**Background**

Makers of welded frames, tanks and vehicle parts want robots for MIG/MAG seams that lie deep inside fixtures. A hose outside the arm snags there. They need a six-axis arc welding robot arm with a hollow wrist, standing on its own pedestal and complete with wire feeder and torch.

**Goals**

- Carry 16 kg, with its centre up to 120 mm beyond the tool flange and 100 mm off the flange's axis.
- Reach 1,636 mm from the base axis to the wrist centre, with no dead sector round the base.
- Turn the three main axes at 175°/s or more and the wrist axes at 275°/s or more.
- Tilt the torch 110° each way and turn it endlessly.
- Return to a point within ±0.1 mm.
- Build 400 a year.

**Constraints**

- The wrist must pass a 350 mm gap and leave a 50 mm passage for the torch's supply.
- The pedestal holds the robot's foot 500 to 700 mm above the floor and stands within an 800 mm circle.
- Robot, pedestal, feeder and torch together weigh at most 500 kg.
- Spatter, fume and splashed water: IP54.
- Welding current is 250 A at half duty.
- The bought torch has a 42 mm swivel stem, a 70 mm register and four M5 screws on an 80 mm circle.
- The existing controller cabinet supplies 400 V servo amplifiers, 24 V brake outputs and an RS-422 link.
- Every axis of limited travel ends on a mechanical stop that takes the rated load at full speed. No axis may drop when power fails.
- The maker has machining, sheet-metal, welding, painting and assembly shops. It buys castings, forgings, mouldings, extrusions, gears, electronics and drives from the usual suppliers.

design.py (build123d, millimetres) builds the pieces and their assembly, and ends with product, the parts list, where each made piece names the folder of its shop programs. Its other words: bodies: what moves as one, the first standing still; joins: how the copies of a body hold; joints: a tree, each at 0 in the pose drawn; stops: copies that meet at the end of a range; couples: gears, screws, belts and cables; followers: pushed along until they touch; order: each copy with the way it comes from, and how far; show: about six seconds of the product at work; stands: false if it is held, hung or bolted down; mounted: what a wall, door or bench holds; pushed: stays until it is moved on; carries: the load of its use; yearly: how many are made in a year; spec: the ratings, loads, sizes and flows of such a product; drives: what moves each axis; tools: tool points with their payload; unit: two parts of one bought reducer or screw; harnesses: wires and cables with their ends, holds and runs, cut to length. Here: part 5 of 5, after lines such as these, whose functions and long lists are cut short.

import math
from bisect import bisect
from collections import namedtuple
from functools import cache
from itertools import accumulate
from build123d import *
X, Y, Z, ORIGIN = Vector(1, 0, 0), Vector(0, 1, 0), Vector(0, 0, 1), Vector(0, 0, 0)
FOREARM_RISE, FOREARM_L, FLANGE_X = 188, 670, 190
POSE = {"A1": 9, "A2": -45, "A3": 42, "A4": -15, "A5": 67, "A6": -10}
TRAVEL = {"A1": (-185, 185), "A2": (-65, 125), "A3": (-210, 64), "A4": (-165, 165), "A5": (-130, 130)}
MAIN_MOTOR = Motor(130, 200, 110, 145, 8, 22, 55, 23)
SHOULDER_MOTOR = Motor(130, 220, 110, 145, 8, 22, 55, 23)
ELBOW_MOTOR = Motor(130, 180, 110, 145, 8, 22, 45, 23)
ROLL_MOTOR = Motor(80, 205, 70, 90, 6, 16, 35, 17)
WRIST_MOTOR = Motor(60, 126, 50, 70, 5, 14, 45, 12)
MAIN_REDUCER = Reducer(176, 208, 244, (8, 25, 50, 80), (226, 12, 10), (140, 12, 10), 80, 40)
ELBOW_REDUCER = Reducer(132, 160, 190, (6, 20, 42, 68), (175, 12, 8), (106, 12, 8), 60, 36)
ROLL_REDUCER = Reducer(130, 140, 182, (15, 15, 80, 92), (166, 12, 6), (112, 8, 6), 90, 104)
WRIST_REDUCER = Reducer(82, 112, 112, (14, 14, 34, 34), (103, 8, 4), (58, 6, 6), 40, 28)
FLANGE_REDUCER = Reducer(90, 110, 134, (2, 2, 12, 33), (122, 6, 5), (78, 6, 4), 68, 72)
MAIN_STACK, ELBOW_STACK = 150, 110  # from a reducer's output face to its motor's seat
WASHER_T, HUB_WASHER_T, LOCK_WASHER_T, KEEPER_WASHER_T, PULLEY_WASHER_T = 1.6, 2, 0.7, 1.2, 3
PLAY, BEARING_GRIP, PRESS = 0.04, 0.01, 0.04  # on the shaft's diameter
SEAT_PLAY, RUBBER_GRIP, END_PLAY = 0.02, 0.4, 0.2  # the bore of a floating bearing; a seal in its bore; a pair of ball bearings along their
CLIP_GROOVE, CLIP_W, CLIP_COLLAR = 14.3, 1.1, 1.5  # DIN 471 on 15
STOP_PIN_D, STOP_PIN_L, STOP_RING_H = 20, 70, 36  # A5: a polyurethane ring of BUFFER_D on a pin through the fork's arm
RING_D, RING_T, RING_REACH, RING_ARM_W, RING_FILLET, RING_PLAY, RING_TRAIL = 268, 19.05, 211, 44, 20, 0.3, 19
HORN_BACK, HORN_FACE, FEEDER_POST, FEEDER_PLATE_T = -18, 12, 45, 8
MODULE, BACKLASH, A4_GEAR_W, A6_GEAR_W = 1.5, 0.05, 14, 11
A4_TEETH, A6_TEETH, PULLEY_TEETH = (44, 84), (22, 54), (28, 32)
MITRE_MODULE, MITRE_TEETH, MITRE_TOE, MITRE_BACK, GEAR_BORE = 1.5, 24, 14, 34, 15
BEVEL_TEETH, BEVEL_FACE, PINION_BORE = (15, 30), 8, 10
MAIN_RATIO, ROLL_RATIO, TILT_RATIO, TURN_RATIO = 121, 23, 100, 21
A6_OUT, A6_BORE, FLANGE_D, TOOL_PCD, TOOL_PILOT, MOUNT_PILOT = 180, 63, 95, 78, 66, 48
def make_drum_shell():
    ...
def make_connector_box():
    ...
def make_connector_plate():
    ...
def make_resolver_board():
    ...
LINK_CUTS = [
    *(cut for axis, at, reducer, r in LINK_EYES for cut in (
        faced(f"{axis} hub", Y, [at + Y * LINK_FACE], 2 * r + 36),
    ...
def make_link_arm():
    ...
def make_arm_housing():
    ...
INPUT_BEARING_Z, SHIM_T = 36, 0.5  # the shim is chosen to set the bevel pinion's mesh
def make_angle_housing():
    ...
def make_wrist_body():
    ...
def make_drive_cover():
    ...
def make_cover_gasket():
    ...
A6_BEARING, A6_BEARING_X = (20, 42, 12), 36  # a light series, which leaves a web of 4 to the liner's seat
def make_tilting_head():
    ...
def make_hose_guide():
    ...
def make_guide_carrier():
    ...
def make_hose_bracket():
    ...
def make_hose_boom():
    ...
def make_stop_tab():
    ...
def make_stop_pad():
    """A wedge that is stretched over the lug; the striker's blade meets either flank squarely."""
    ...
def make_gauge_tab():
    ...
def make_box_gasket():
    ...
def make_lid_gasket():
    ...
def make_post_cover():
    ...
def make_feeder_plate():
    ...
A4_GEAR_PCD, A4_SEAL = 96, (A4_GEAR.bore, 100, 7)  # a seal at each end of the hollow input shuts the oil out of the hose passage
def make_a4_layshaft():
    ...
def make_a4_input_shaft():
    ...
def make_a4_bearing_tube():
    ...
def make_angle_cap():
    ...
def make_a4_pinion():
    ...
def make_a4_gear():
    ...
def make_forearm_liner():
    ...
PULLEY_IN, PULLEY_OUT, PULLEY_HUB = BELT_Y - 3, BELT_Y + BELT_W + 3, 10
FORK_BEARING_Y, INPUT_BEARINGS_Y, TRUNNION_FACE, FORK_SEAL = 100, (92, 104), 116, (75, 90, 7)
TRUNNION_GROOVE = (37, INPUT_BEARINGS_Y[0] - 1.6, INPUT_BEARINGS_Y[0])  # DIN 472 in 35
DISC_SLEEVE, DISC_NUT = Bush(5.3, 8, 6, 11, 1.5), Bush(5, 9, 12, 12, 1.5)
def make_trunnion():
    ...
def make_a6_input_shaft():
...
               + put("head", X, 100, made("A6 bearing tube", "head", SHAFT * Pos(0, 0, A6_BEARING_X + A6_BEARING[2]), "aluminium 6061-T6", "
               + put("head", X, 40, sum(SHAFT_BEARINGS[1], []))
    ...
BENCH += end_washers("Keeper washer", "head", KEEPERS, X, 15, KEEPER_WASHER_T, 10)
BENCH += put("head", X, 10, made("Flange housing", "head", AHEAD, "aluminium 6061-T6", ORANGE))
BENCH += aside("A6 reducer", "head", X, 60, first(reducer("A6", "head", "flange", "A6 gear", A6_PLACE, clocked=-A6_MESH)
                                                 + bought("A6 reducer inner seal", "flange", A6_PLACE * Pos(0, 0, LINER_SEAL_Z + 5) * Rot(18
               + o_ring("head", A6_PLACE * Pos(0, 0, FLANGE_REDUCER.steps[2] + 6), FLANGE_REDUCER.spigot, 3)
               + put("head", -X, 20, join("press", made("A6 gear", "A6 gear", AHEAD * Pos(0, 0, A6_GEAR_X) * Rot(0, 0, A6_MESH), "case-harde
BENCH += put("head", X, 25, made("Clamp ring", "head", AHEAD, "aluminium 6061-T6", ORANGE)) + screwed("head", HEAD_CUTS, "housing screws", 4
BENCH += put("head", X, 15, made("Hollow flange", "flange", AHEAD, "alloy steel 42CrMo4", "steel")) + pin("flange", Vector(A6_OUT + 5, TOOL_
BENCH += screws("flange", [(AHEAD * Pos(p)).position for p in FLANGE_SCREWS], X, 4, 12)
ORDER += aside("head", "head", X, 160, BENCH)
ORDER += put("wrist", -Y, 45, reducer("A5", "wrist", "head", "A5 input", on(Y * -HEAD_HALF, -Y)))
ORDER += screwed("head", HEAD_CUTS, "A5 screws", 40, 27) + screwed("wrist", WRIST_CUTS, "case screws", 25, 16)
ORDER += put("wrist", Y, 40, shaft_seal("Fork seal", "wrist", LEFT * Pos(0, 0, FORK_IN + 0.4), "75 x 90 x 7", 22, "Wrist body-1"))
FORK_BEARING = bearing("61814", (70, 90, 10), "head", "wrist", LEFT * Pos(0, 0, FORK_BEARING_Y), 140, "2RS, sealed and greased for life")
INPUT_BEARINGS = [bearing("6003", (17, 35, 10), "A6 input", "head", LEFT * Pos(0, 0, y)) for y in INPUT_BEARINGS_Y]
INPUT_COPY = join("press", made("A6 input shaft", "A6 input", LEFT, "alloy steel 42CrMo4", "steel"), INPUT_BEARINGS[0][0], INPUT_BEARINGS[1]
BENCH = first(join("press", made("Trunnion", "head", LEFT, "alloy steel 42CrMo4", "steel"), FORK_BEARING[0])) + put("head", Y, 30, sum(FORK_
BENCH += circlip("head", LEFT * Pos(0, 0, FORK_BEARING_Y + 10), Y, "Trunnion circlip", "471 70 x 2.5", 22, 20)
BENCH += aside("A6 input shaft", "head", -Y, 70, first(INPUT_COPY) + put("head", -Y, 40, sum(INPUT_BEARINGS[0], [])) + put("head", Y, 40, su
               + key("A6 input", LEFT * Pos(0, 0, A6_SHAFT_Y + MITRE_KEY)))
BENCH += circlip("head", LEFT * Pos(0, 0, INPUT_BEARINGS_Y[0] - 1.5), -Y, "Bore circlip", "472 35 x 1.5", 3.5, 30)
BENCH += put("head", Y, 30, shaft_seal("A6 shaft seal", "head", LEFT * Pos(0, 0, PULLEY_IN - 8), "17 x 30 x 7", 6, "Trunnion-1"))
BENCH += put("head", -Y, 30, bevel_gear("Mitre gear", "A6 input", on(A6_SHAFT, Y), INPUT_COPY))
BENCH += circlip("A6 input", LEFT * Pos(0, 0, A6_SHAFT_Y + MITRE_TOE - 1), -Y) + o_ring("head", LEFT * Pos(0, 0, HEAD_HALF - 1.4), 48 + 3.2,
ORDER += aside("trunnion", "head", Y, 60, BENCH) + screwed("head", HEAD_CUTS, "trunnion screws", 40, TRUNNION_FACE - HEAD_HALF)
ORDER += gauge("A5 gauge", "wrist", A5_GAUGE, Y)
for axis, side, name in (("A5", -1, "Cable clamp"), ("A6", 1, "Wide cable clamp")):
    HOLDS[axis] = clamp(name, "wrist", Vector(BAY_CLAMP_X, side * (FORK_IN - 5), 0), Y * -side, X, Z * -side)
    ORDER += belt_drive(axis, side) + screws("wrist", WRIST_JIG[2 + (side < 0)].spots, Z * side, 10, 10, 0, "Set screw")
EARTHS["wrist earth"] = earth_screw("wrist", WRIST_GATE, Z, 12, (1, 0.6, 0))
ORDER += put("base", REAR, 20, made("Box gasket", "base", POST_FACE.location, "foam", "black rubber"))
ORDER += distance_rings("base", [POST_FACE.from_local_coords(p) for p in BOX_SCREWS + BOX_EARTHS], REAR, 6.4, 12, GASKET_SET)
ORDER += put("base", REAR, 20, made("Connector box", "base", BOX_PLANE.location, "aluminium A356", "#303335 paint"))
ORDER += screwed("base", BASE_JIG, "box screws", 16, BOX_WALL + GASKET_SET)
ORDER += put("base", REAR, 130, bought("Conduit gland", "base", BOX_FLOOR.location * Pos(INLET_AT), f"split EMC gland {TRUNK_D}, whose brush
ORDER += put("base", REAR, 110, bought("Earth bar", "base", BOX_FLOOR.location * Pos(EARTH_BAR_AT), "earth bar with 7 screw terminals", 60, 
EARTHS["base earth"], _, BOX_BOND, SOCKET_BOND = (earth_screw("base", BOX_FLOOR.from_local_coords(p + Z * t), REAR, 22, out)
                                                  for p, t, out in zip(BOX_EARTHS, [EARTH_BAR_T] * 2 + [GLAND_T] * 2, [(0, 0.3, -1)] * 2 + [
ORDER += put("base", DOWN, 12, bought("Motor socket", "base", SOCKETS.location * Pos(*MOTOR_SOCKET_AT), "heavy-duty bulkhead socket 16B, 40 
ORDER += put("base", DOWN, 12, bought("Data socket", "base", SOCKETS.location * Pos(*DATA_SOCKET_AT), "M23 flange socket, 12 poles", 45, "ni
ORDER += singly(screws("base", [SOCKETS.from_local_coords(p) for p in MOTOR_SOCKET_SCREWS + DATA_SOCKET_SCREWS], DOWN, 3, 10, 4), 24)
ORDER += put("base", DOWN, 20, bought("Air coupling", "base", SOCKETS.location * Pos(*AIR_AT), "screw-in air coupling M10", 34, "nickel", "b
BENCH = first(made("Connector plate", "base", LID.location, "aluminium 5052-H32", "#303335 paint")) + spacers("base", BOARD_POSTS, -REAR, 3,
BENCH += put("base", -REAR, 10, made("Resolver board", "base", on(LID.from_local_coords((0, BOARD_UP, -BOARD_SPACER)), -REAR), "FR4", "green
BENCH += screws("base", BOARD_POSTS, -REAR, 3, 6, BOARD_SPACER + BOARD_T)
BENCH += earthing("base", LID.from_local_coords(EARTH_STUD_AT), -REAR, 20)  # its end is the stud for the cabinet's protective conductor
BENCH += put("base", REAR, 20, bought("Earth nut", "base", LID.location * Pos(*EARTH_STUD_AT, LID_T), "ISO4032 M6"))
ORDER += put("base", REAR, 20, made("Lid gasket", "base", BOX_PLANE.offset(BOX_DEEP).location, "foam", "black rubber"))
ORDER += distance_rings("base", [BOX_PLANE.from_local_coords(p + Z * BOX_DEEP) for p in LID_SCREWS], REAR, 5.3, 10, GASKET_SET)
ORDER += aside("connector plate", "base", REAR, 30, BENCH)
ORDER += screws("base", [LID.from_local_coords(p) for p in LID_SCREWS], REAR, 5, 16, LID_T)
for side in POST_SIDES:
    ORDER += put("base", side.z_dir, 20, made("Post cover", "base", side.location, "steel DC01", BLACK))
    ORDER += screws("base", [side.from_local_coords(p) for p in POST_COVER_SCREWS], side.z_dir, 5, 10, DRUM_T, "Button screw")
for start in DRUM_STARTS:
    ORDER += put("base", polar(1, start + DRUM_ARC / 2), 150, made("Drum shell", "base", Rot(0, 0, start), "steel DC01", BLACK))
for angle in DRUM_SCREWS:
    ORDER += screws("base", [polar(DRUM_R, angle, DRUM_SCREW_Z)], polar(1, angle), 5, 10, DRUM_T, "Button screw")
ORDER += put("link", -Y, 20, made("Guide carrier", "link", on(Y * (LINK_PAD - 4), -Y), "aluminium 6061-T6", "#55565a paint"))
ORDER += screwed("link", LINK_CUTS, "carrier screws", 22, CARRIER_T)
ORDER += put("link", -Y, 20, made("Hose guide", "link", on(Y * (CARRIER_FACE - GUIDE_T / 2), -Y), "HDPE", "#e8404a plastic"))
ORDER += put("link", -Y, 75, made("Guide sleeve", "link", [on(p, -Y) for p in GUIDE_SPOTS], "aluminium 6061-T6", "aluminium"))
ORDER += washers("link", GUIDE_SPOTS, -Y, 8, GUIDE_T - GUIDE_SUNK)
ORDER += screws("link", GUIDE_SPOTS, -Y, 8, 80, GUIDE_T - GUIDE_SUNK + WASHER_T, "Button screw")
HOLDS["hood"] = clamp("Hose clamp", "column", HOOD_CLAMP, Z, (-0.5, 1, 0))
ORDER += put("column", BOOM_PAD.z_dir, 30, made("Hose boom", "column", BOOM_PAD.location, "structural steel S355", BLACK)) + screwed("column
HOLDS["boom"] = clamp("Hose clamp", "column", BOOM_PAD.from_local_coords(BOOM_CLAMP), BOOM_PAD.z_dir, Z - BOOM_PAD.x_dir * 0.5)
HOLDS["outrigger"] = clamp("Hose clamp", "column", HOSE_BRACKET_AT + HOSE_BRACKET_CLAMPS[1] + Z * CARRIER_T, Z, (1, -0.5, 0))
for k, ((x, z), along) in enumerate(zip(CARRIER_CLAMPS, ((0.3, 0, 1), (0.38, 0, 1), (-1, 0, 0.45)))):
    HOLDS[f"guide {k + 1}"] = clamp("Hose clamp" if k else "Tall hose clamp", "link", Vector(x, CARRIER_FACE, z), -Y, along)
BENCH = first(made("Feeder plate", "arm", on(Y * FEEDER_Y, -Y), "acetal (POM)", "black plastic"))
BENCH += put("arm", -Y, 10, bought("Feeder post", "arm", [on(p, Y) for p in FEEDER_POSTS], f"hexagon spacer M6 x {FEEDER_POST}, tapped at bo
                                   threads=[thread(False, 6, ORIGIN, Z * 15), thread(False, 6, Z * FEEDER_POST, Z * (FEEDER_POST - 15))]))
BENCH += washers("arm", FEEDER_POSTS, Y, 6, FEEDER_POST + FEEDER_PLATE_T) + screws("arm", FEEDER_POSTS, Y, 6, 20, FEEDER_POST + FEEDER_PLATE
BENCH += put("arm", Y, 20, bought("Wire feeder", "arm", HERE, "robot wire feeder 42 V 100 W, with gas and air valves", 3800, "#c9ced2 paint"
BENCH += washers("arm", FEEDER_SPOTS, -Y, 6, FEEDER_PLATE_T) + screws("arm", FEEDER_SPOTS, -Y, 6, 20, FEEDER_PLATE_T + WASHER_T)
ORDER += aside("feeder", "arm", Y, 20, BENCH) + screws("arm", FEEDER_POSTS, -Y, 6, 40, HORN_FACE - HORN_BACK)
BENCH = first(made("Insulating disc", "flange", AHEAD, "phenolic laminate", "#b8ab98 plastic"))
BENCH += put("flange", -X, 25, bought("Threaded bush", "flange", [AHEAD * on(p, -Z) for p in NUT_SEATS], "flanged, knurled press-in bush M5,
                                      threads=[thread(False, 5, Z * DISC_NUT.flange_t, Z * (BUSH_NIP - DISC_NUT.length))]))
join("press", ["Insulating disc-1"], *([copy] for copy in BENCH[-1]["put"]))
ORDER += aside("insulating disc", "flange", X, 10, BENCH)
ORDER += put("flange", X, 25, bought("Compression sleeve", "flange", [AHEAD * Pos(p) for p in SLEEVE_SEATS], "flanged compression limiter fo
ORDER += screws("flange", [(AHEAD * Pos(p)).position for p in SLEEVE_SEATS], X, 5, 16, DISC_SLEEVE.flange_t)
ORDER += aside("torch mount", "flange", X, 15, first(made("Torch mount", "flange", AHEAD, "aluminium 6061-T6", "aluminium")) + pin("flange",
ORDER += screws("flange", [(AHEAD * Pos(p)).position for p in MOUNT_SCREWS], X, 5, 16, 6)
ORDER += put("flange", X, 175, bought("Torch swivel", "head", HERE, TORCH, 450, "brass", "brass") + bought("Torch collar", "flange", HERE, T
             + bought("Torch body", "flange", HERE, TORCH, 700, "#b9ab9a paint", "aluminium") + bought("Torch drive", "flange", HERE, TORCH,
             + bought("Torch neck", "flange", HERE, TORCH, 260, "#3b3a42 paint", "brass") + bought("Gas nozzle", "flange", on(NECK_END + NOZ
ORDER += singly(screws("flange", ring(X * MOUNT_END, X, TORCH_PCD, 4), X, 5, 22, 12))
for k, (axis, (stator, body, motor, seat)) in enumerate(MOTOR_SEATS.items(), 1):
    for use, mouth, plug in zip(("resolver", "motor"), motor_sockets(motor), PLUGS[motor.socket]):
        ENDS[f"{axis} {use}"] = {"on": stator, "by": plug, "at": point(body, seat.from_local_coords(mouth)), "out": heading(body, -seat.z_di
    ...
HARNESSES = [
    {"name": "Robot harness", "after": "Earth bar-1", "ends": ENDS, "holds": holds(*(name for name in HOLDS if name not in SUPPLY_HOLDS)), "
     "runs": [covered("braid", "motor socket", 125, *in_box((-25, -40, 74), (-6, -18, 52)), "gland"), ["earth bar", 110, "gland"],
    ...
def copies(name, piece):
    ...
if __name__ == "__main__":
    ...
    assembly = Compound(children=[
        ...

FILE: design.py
        *copies("Main motor brake", make_motor_brake(MAIN_MOTOR)),  # Main motor brake
        *copies("Main motor resolver", make_motor_resolver(MAIN_MOTOR)),  # Main motor resolver
        *copies("O ring 107x2", make_o_ring(107, 2)),  # O ring 107x2
        *copies("Screw M8x25", make_screw(8, 25)),  # Screw M8x25
        *copies("Gauge cartridge", make_gauge_cartridge()),  # Gauge cartridge
        *copies("Gauge spring", make_gauge_spring()),  # Gauge spring
        *copies("Gauge pin", make_gauge_pin()),  # Gauge pin
        *copies("Gauge clip", make_clip(GAUGE_PIN_D - 0.02, 6.6, 0.6)),  # Gauge clip
        *copies("Gauge cap", make_gauge_cap()),  # Gauge cap
        *copies("Tall conduit clamp", make_clamp(*CLAMPS["Tall conduit clamp"])),  # Tall conduit clamp
        *copies("Branch clamp", make_clamp(*CLAMPS["Branch clamp"])),  # Branch clamp
        *copies("Neck clamp", make_clamp(*CLAMPS["Neck clamp"])),  # Neck clamp
        *copies("Earth lock washer", make_sleeve(6.4, 11, LOCK_WASHER_T)),  # Earth lock washer
        *copies("Screw M6x12", make_screw(6, 12)),  # Screw M6x12
        *copies("Hose bracket", make_hose_bracket()),  # Hose bracket
        *copies("Screw M6x20", make_screw(6, 20)),  # Screw M6x20
        *copies("Bracket clamp", make_clamp(*CLAMPS["Bracket clamp"])),  # Bracket clamp
        *copies("A2 reducer case", make_reducer_case(MAIN_REDUCER)),  # A2 reducer case
        *copies("A2 reducer output", make_reducer_output(MAIN_REDUCER)),  # A2 reducer output
        *copies("A2 reducer input", make_reducer_input(MAIN_REDUCER, MAIN_MOTOR, MAIN_STACK)),  # A2 reducer input
        *copies("A2 reducer bearing", make_reducer_bearing(MAIN_REDUCER)),  # A2 reducer bearing
        *copies("A2 reducer seal", make_reducer_seal(MAIN_REDUCER)),  # A2 reducer seal
        *copies("Shoulder motor stator", make_motor_stator(SHOULDER_MOTOR)),  # Shoulder motor stator
        *copies("Shoulder motor rotor", make_motor_rotor(SHOULDER_MOTOR)),  # Shoulder motor rotor
        *copies("Shoulder motor bearing", make_motor_bearing(SHOULDER_MOTOR)),  # Shoulder motor bearing
        *copies("Shoulder motor brake", make_motor_brake(SHOULDER_MOTOR)),  # Shoulder motor brake
        *copies("Shoulder motor resolver", make_motor_resolver(SHOULDER_MOTOR)),  # Shoulder motor resolver
        *copies("Link arm", make_link_arm()),  # Link arm
        *copies("Pin 10x24", make_pin(10, 24)),  # Pin 10x24
        *copies("Pin 8x20", make_pin(8, 20)),  # Pin 8x20
        *copies("Button screw M8x10", make_button_screw(8, 10)),  # Button screw M8x10
        *copies("Washer M10", make_sleeve(10.5, 20, HUB_WASHER_T)),  # Washer M10
        *copies("Screw M10x50", make_screw(10, 50)),  # Screw M10x50
        *copies("Arm housing", make_arm_housing()),  # Arm housing
        *copies("A3 reducer case", make_reducer_case(ELBOW_REDUCER)),  # A3 reducer case
        *copies("A3 reducer output", make_reducer_output(ELBOW_REDUCER)),  # A3 reducer output
        *copies("A3 reducer input", make_reducer_input(ELBOW_REDUCER, ELBOW_MOTOR, ELBOW_STACK)),  # A3 reducer input
        *copies("A3 reducer bearing", make_reducer_bearing(ELBOW_REDUCER)),  # A3 reducer bearing
        *copies("A3 reducer seal", make_reducer_seal(ELBOW_REDUCER)),  # A3 reducer seal
        *copies("O ring 155x3", make_o_ring(155, 3)),  # O ring 155x3
        *copies("Screw M8x40", make_screw(8, 40)),  # Screw M8x40
        *copies("Screw M16x60", make_screw(16, 60)),  # Screw M16x60
        *copies("Washer M8", make_sleeve(8.4, 16, WASHER_T)),  # Washer M8
        *copies("Screw M8x45", make_screw(8, 45)),  # Screw M8x45
        *copies("Elbow motor stator", make_motor_stator(ELBOW_MOTOR)),  # Elbow motor stator
        *copies("Elbow motor rotor", make_motor_rotor(ELBOW_MOTOR)),  # Elbow motor rotor
        *copies("Elbow motor bearing", make_motor_bearing(ELBOW_MOTOR)),  # Elbow motor bearing
        *copies("Elbow motor brake", make_motor_brake(ELBOW_MOTOR)),  # Elbow motor brake
        *copies("Elbow motor resolver", make_motor_resolver(ELBOW_MOTOR)),  # Elbow motor resolver
        *copies("Lower swivel clamp", make_swivel_clamp(*SWIVEL_CLAMPS["Lower swivel clamp"])),  # Lower swivel clamp
        *copies("Screw M10x100", make_screw(10, 100)),  # Screw M10x100
        *copies("Upper swivel clamp", make_swivel_clamp(*SWIVEL_CLAMPS["Upper swivel clamp"])),  # Upper swivel clamp
        *copies("Arm clamp", make_clamp(*CLAMPS["Arm clamp"])),  # Arm clamp
        *copies("Screw M6x10", make_screw(6, 10)),  # Screw M6x10
        *copies("Bundle clamp", make_clamp(*CLAMPS["Bundle clamp"])),  # Bundle clamp
        *copies("Twin clamp", make_clamp(*CLAMPS["Twin clamp"], TWIN_EYES)),  # Twin clamp
        *copies("Edge trim", make_edge_trim()),  # Edge trim
        *copies("6202 inner ring", make_inner_ring(15, 35, 11)),  # 6202 inner ring
        *copies("6202 outer ring", make_outer_ring(15, 35, 11)),  # 6202 outer ring
        *copies("A4 layshaft", make_a4_layshaft()),  # A4 layshaft
        *copies("Angle housing", make_angle_housing()),  # Angle housing
        *copies("Key", make_key()),  # Key
        *copies("Bevel wheel", make_keyed_bevel(MODULE, *BEVEL_TEETH[::-1])),  # Bevel wheel
        *copies("Distance ring 20x2", make_sleeve(15.2, 20, 2)),  # Distance ring 20x2
        *copies("Angle cap", make_angle_cap()),  # Angle cap
        *copies("O ring 48x2", make_o_ring(48, 2)),  # O ring 48x2
        *copies("Screw M5x22", make_screw(5, 22)),  # Screw M5x22
        *copies("Distance ring 20x14", make_sleeve(15.2, 20, 14)),  # Distance ring 20x14
        *copies("A4 pinion", make_a4_pinion()),  # A4 pinion
        *copies("Circlip", make_clip(CLIP_GROOVE, 19, 1)),  # Circlip
        *copies("O ring 72x2", make_o_ring(72, 2)),  # O ring 72x2
        *copies("Screw M8x50", make_screw(8, 50)),  # Screw M8x50
        *copies("6204 inner ring", make_beaded_ring(20, 47, 14, outer=False)),  # 6204 inner ring
        *copies("6204 outer ring", make_beaded_ring(20, 47, 14, outer=True)),  # 6204 outer ring
        *copies("Roll motor stator", make_motor_stator(ROLL_MOTOR)),  # Roll motor stator
        *copies("Roll motor rotor", make_motor_rotor(ROLL_MOTOR)),  # Roll motor rotor
        *copies("Roll motor bearing", make_motor_bearing(ROLL_MOTOR)),  # Roll motor bearing
        *copies("Roll motor brake", make_motor_brake(ROLL_MOTOR)),  # Roll motor brake

        *copies("Roll motor resolver", make_motor_resolver(ROLL_MOTOR)),  # Roll motor resolver
        *copies("O ring 67x2", make_o_ring(67, 2)),  # O ring 67x2
        *copies("A4 input shaft", make_a4_input_shaft()),  # A4 input shaft
        *copies("Set screw M6x8", make_set_screw(6, 8)),  # Set screw M6x8
        *copies("A4 bearing tube", make_a4_bearing_tube()),  # A4 bearing tube
        *copies("Shim ring", make_sleeve(37, 46.9, SHIM_T)),  # Shim ring
        *copies("Screw M4x16", make_screw(4, 16)),  # Screw M4x16
        *copies("Bevel pinion", make_bevel_pinion()),  # Bevel pinion
        *copies("Spring pin 3x24", make_sleeve(1.6, 3 + PRESS / 2, 24)),  # Spring pin 3x24
        *copies("Screw M6x22", make_screw(6, 22)),  # Screw M6x22
        *copies("A4 shaft seal", make_shaft_seal(*A4_SEAL, RUBBER_GRIP)),  # A4 shaft seal
        *copies("A4 reducer case", make_reducer_case(ROLL_REDUCER)),  # A4 reducer case
        *copies("A4 reducer output", make_reducer_output(ROLL_REDUCER)),  # A4 reducer output
        *copies("A4 reducer input", make_reducer_input(ROLL_REDUCER)),  # A4 reducer input
        *copies("A4 reducer bearing", make_reducer_bearing(ROLL_REDUCER)),  # A4 reducer bearing
        *copies("A4 reducer seal", make_reducer_seal(ROLL_REDUCER)),  # A4 reducer seal
        *copies("A4 reducer inner seal", make_shaft_seal(*A4_SEAL)),  # A4 reducer inner seal
        *copies("O ring 135x3", make_o_ring(135, 3)),  # O ring 135x3
        *copies("A4 gear", make_a4_gear()),  # A4 gear
        *copies("Screw M4x22", make_screw(4, 22)),  # Screw M4x22
        *copies("Stop tab", make_stop_tab()),  # Stop tab
        *copies("Gauge tab", make_gauge_tab()),  # Gauge tab
        *copies("Stop pad", make_stop_pad()),  # Stop pad
        *copies("Screw M6x85", make_screw(6, 85)),  # Screw M6x85
        *copies("Screw M6x80", make_screw(6, 80)),  # Screw M6x80
        *copies("Lock nut", make_nut(10, 8.4)),  # Lock nut
        *copies("Forearm liner", make_forearm_liner()),  # Forearm liner
        *copies("Wrist body", make_wrist_body()),  # Wrist body
        *copies("Pin 20x70", make_pin(STOP_PIN_D, STOP_PIN_L)),  # Pin 20x70
        *copies("Striker", make_striker()),  # Striker
        *copies("Stop sleeve 20", make_stop_sleeve()),  # Stop sleeve 20
        *copies("Pin 6x16", make_pin(6, 16)),  # Pin 6x16
        *copies("Washer M6", make_sleeve(6.4, 12, WASHER_T)),  # Washer M6
        *copies("Screw M6x35", make_screw(6, 35)),  # Screw M6x35
        *copies("Hose grommet", make_hose_grommet()),  # Hose grommet
        *copies("6004 inner ring", make_inner_ring(*A6_BEARING)),  # 6004 inner ring
        *copies("6004 outer ring", make_outer_ring(*A6_BEARING)),  # 6004 outer ring
        *copies("A6 shaft", make_a6_shaft()),  # A6 shaft
        *copies("Tilting head", make_tilting_head()),  # Tilting head
        *copies("Notch insert", make_notch_insert()),  # Notch insert
        *copies("Swivel bush", make_swivel_bush()),  # Swivel bush
        *copies("Head liner", make_head_liner()),  # Head liner
        *copies("A6 bearing tube", make_a6_bearing_tube()),  # A6 bearing tube
        *copies("Mitre gear", make_keyed_bevel(MITRE_MODULE, MITRE_TEETH, MITRE_TEETH)),  # Mitre gear
        *copies("Keeper washer", make_sleeve(5.3, 15, KEEPER_WASHER_T)),  # Keeper washer
        *copies("Button screw M5x10", make_button_screw(5, 10)),  # Button screw M5x10
        *copies("A6 pinion", make_a6_pinion()),  # A6 pinion
        *copies("Flange housing", make_flange_housing()),  # Flange housing
        *copies("A6 reducer case", make_reducer_case(FLANGE_REDUCER)),  # A6 reducer case
        *copies("A6 reducer output", make_reducer_output(FLANGE_REDUCER)),  # A6 reducer output
        *copies("A6 reducer input", make_reducer_input(FLANGE_REDUCER)),  # A6 reducer input
        *copies("A6 reducer bearing", make_reducer_bearing(FLANGE_REDUCER)),  # A6 reducer bearing
        *copies("A6 reducer seal", make_reducer_seal(FLANGE_REDUCER)),  # A6 reducer seal
        *copies("A6 reducer inner seal", make_shaft_seal(A6_BORE - 1, FLANGE_REDUCER.input_d, 5)),  # A6 reducer inner seal
        *copies("O ring 105x3", make_o_ring(105, 3)),  # O ring 105x3
        *copies("A6 gear", make_a6_gear()),  # A6 gear
        *copies("Clamp ring", make_clamp_ring()),  # Clamp ring
        *copies("Screw M5x45", make_screw(5, 45)),  # Screw M5x45
        *copies("Hollow flange", make_hollow_flange()),  # Hollow flange
        *copies("Pin 5x20", make_pin(5, 20)),  # Pin 5x20
        *copies("Screw M4x12", make_screw(4, 12)),  # Screw M4x12
        *copies("A5 reducer case", make_reducer_case(WRIST_REDUCER)),  # A5 reducer case
        *copies("A5 reducer output", make_reducer_output(WRIST_REDUCER, bolted_from=27)),  # A5 reducer output
        *copies("A5 reducer input", make_reducer_input(WRIST_REDUCER)),  # A5 reducer input
        *copies("A5 reducer bearing", make_reducer_bearing(WRIST_REDUCER)),  # A5 reducer bearing
        *copies("A5 reducer seal", make_reducer_seal(WRIST_REDUCER)),  # A5 reducer seal
        *copies("Screw M6x40", make_screw(6, 40)),  # Screw M6x40
        *copies("Screw M4x25", make_screw(4, 25)),  # Screw M4x25
        *copies("Fork seal", make_shaft_seal(*FORK_SEAL, RUBBER_GRIP)),  # Fork seal
        *copies("61814 inner ring", make_beaded_ring(70, 90, 10, outer=False)),  # 61814 inner ring
        *copies("61814 outer ring", make_beaded_ring(70, 90, 10, outer=True)),  # 61814 outer ring
        *copies("6003 inner ring", make_inner_ring(17, 35, 10)),  # 6003 inner ring
        *copies("6003 outer ring", make_outer_ring(17, 35, 10)),  # 6003 outer ring
        *copies("A6 input shaft", make_a6_input_shaft()),  # A6 input shaft
        *copies("Trunnion", make_trunnion()),  # Trunnion
        *copies("Trunnion circlip", make_clip(67, 76, 2.5)),  # Trunnion circlip
        *copies("Bore circlip", make_clip(30.4, TRUNNION_GROOVE[0], 1.5)),  # Bore circlip
        *copies("A6 shaft seal", make_shaft_seal(17, 30, 7, RUBBER_GRIP)),  # A6 shaft seal
        *copies("Screw M4x40", make_screw(4, 40)),  # Screw M4x40
        *copies("Cable clamp", make_clamp(*CLAMPS["Cable clamp"])),  # Cable clamp
        *copies("Wide cable clamp", make_clamp(*CLAMPS["Wide cable clamp"])),  # Wide cable clamp
        *copies("Wrist motor stator", make_motor_stator(WRIST_MOTOR)),  # Wrist motor stator
        *copies("Wrist motor rotor", make_motor_rotor(WRIST_MOTOR)),  # Wrist motor rotor
        *copies("Wrist motor bearing", make_motor_bearing(WRIST_MOTOR)),  # Wrist motor bearing
        *copies("Wrist motor brake", make_motor_brake(WRIST_MOTOR)),  # Wrist motor brake
        *copies("Wrist motor resolver", make_motor_resolver(WRIST_MOTOR)),  # Wrist motor resolver
        *copies("Screw M5x18", make_screw(5, 18)),  # Screw M5x18
        *copies("Motor pulley", make_pulley(PULLEY_TEETH[0], WRIST_MOTOR.shaft, PULLEY_HUB)),  # Motor pulley
        *copies("Pulley washer", make_sleeve(5.3, 20, PULLEY_WASHER_T)),  # Pulley washer
        *copies("Button screw M5x12", make_button_screw(5, 12)),  # Button screw M5x12
        *copies("Reducer pulley", make_pulley(PULLEY_TEETH[1], GEAR_BORE, 0)),  # Reducer pulley
        *copies("Belt", make_belt()),  # Belt
        *copies("Spacer M6x45", make_spacer(6, 45, 10)),  # Spacer M6x45
        *copies("Spacer M6x30", make_spacer(6, 30, 10)),  # Spacer M6x30
        *copies("Cover gasket", make_cover_gasket()),  # Cover gasket
        *copies("Drive cover", make_drive_cover()),  # Drive cover
        *copies("Distance ring 8x2.6", make_sleeve(6.2, 8, 2.6)),  # Distance ring 8x2.6
        *copies("Button screw M6x12", make_button_screw(6, 12)),  # Button screw M6x12
        *copies("Set screw M10x10", make_set_screw(10, 10)),  # Set screw M10x10
        *copies("Box gasket", make_box_gasket()),  # Box gasket
        *copies("Distance ring 12x3", make_sleeve(6.4, 12, 3)),  # Distance ring 12x3
        *copies("Connector box", make_connector_box()),  # Connector box
        *copies("Screw M6x16", make_screw(6, 16)),  # Screw M6x16
        *copies("Conduit gland", make_conduit_gland()),  # Conduit gland
        *copies("Earth bar", make_earth_bar()),  # Earth bar
        *copies("Connector plate", make_connector_plate()),  # Connector plate
        *copies("Spacer M3x10", make_spacer(3, 10, 3)),  # Spacer M3x10
        *copies("Resolver board", make_resolver_board()),  # Resolver board
        *copies("Screw M3x6", make_screw(3, 6)),  # Screw M3x6
        *copies("Motor socket", make_motor_socket()),  # Motor socket
        *copies("Data socket", make_data_socket()),  # Data socket
        *copies("Air coupling", make_air_coupling()),  # Air coupling
        *copies("Screw M3x10", make_screw(3, 10)),  # Screw M3x10
        *copies("Earth nut", make_nut(6, 5.2)),  # Earth nut
        *copies("Lid gasket", make_lid_gasket()),  # Lid gasket
        *copies("Distance ring 10x3", make_sleeve(5.3, 10, 3)),  # Distance ring 10x3
        *copies("Screw M5x16", make_screw(5, 16)),  # Screw M5x16
        *copies("Post cover", make_post_cover()),  # Post cover
        *copies("Drum shell", make_drum_shell()),  # Drum shell
        *copies("Guide carrier", make_guide_carrier()),  # Guide carrier
        *copies("Screw M8x22", make_screw(8, 22)),  # Screw M8x22
        *copies("Hose guide", make_hose_guide()),  # Hose guide
        *copies("Guide sleeve", make_guide_sleeve()),  # Guide sleeve
        *copies("Button screw M8x80", make_button_screw(8, 80)),  # Button screw M8x80
        *copies("Hose clamp", make_clamp(*CLAMPS["Hose clamp"])),  # Hose clamp
        *copies("Hose boom", make_hose_boom()),  # Hose boom
        *copies("Tall hose clamp", make_clamp(*CLAMPS["Tall hose clamp"])),  # Tall hose clamp
        *copies("Feeder plate", make_feeder_plate()),  # Feeder plate
        *copies("Feeder post", make_spacer(6, FEEDER_POST, 0)),  # Feeder post
        *copies("Wire feeder", make_wire_feeder()),  # Wire feeder
        *copies("Insulating disc", make_insulating_disc()),  # Insulating disc
        *copies("Threaded bush", make_flanged_bush(DISC_NUT)),  # Threaded bush
        *copies("Compression sleeve", make_flanged_bush(DISC_SLEEVE)),  # Compression sleeve
        *copies("Torch mount", make_torch_mount()),  # Torch mount
        *copies("Pin 5x12", make_pin(5, 12)),  # Pin 5x12
        *copies("Torch swivel", make_torch_swivel()),  # Torch swivel
        *copies("Torch collar", make_torch_collar()),  # Torch collar
        *copies("Torch body", make_torch_body()),  # Torch body
        *copies("Torch drive", make_torch_drive()),  # Torch drive
        *copies("Torch neck", make_torch_neck()),  # Torch neck
        *copies("Gas nozzle", make_gas_nozzle()),  # Gas nozzle
    ])

product = {
    "name": "Hollow-wrist arc welding robot, 16 kg",
    "yearly": 400,

    "pieces": PIECES,
    "bodies": BODIES,
    "joins": JOINS,
    # The controller keeps each axis within its range; A1 to A5 meet their buffers just beyond it.
    "joints": [{"name": axis, "type": "hinge", "on": carrier, "moves": moved, "at": point(moved, ORIGIN), "axis": heading(moved, way),
                **({"range": [end - POSE[axis] for end in TRAVEL[axis]]} if axis in TRAVEL else {})} for axis, (carrier, moved, way) in AXES.items()]
              + [{"name": shaft, "type": "hinge", "on": link, "moves": shaft, "at": point(link, at), "axis": heading(link, way)} for shaft, (link, at, way) in SHAFTS.items()]
              + [{"name": "trailing stop", "type": "hinge", "on": "column", "moves": "stop ring", "at": point("column", Z * A1_FLANGE), "axis": [0, 0, 1], "range": [-RING_TRAIL, RING_TRAIL]}],
    "followers": [{"joint": "trailing stop", "between": ["Stop ring-1", "Stop dog-1"], "pushed": True}],
    "stops": [{"joint": "trailing stop", "at": side * RING_TRAIL, "between": ["Stop ring-1", f"Crash damper-{k}"]} for k, side in enumerate((-1, 1), 1)],
    "couples": [
        *({"follows": f"{axis} rotor", "drive": axis, "ratio": sense * MAIN_RATIO, "between": [f"{axis} reducer input-1", f"{axis} reducer output-1"], "unit": True}
          for axis, sense in (("A1", -1), ("A2", 1), ("A3", -1))),
        {"follows": "A4 input", "drive": "A4", "ratio": -ROLL_RATIO, "between": ["A4 reducer input-1", "A4 reducer output-1"], "unit": True},
        {"follows": "A4 layshaft", "drive": "A4 input", "ratio": -A4_TEETH[1] / A4_TEETH[0], "between": ["A4 pinion-1", "A4 gear-1"]},
        {"follows": "A4 rotor", "drive": "A4 layshaft", "ratio": -BEVEL_TEETH[1] / BEVEL_TEETH[0], "between": ["Bevel pinion-1", "Bevel wheel-1"]},
        {"follows": "A5 input", "drive": "A5", "ratio": -TILT_RATIO, "between": ["A5 reducer input-1", "A5 reducer output-1"], "unit": True},
        {"follows": "A5 rotor", "drive": "A5 input", "between": ["Motor pulley-1", "Reducer pulley-1"], "belt": "Belt-1"},
        {"follows": "A6 gear", "drive": "A6", "ratio": -TURN_RATIO, "between": ["A6 reducer input-1", "A6 reducer output-1"], "unit": True},
        {"follows": "A6 shaft", "drive": "A6 gear", "ratio": -A6_TEETH[1] / A6_TEETH[0], "between": ["A6 pinion-1", "A6 gear-1"]},
        {"follows": "A6 input", "drive": "A6 shaft", "ratio": -1, "between": ["Mitre gear-2", "Mitre gear-1"]},
        {"follows": "A6 rotor", "drive": "A6 input", "between": ["Motor pulley-2", "Reducer pulley-2"], "belt": "Belt-2"}],  # it turns with A5 too
    "drives": [
        {"joint": "A1", "by": ["Main motor stator-1", "Main motor rotor-1"], "rated": 920, "peak": 2600, "speed": 200, "brake": True},
        {"joint": "A2", "by": ["Shoulder motor stator-1", "Shoulder motor rotor-1"], "rated": 1080, "peak": 2700, "speed": 200, "brake": True},
        {"joint": "A3", "by": ["Elbow motor stator-1", "Elbow motor rotor-1"], "rated": 410, "peak": 1020, "speed": 195, "brake": True},
        {"joint": "A4", "by": ["Roll motor stator-1", "Roll motor rotor-1"], "rated": 160, "peak": 400, "speed": 370, "brake": True},
        {"joint": "A5", "by": ["Wrist motor stator-1", "Wrist motor rotor-1"], "rated": 96, "peak": 230, "speed": 310, "brake": True},
        {"joint": "A6", "by": ["Wrist motor stator-2", "Wrist motor rotor-2"], "rated": 40, "peak": 90, "speed": 610, "brake": True, "with": "A5"}],
    "tools": [{"on": "Hollow flange-1", "at": point("flange", X * (FLANGE_X + 120)), "payload_kg": 16}],
    "carries": [{"on": ["Hollow flange-1"], "newtons": 157}],
    "harnesses": HARNESSES,
    "order": ORDER,
    "show": [{"move": {"A1": -40, "A2": 60, "A3": -25, "A4": 45, "A5": -20, "A6": -50}, "seconds": 1.6},
             {"move": {"A1": 22, "A2": 60, "A3": -25, "A4": 45, "A5": -20, "A6": -50}, "seconds": 2.4, "steady": True},
             {"move": {"A1": 35, "A2": 35, "A3": -45, "A4": 60, "A5": -135, "A6": 180}, "seconds": 1.2},
             {"move": {"A1": 0, "A2": 0, "A3": 0, "A4": 0, "A5": 0, "A6": 0}, "seconds": 1.3}],
    "stands": False,
    "mounted": ["Floor plate-1"],
    "spec": {"grams": 376000, "volts": 400, "ip": 54},
}
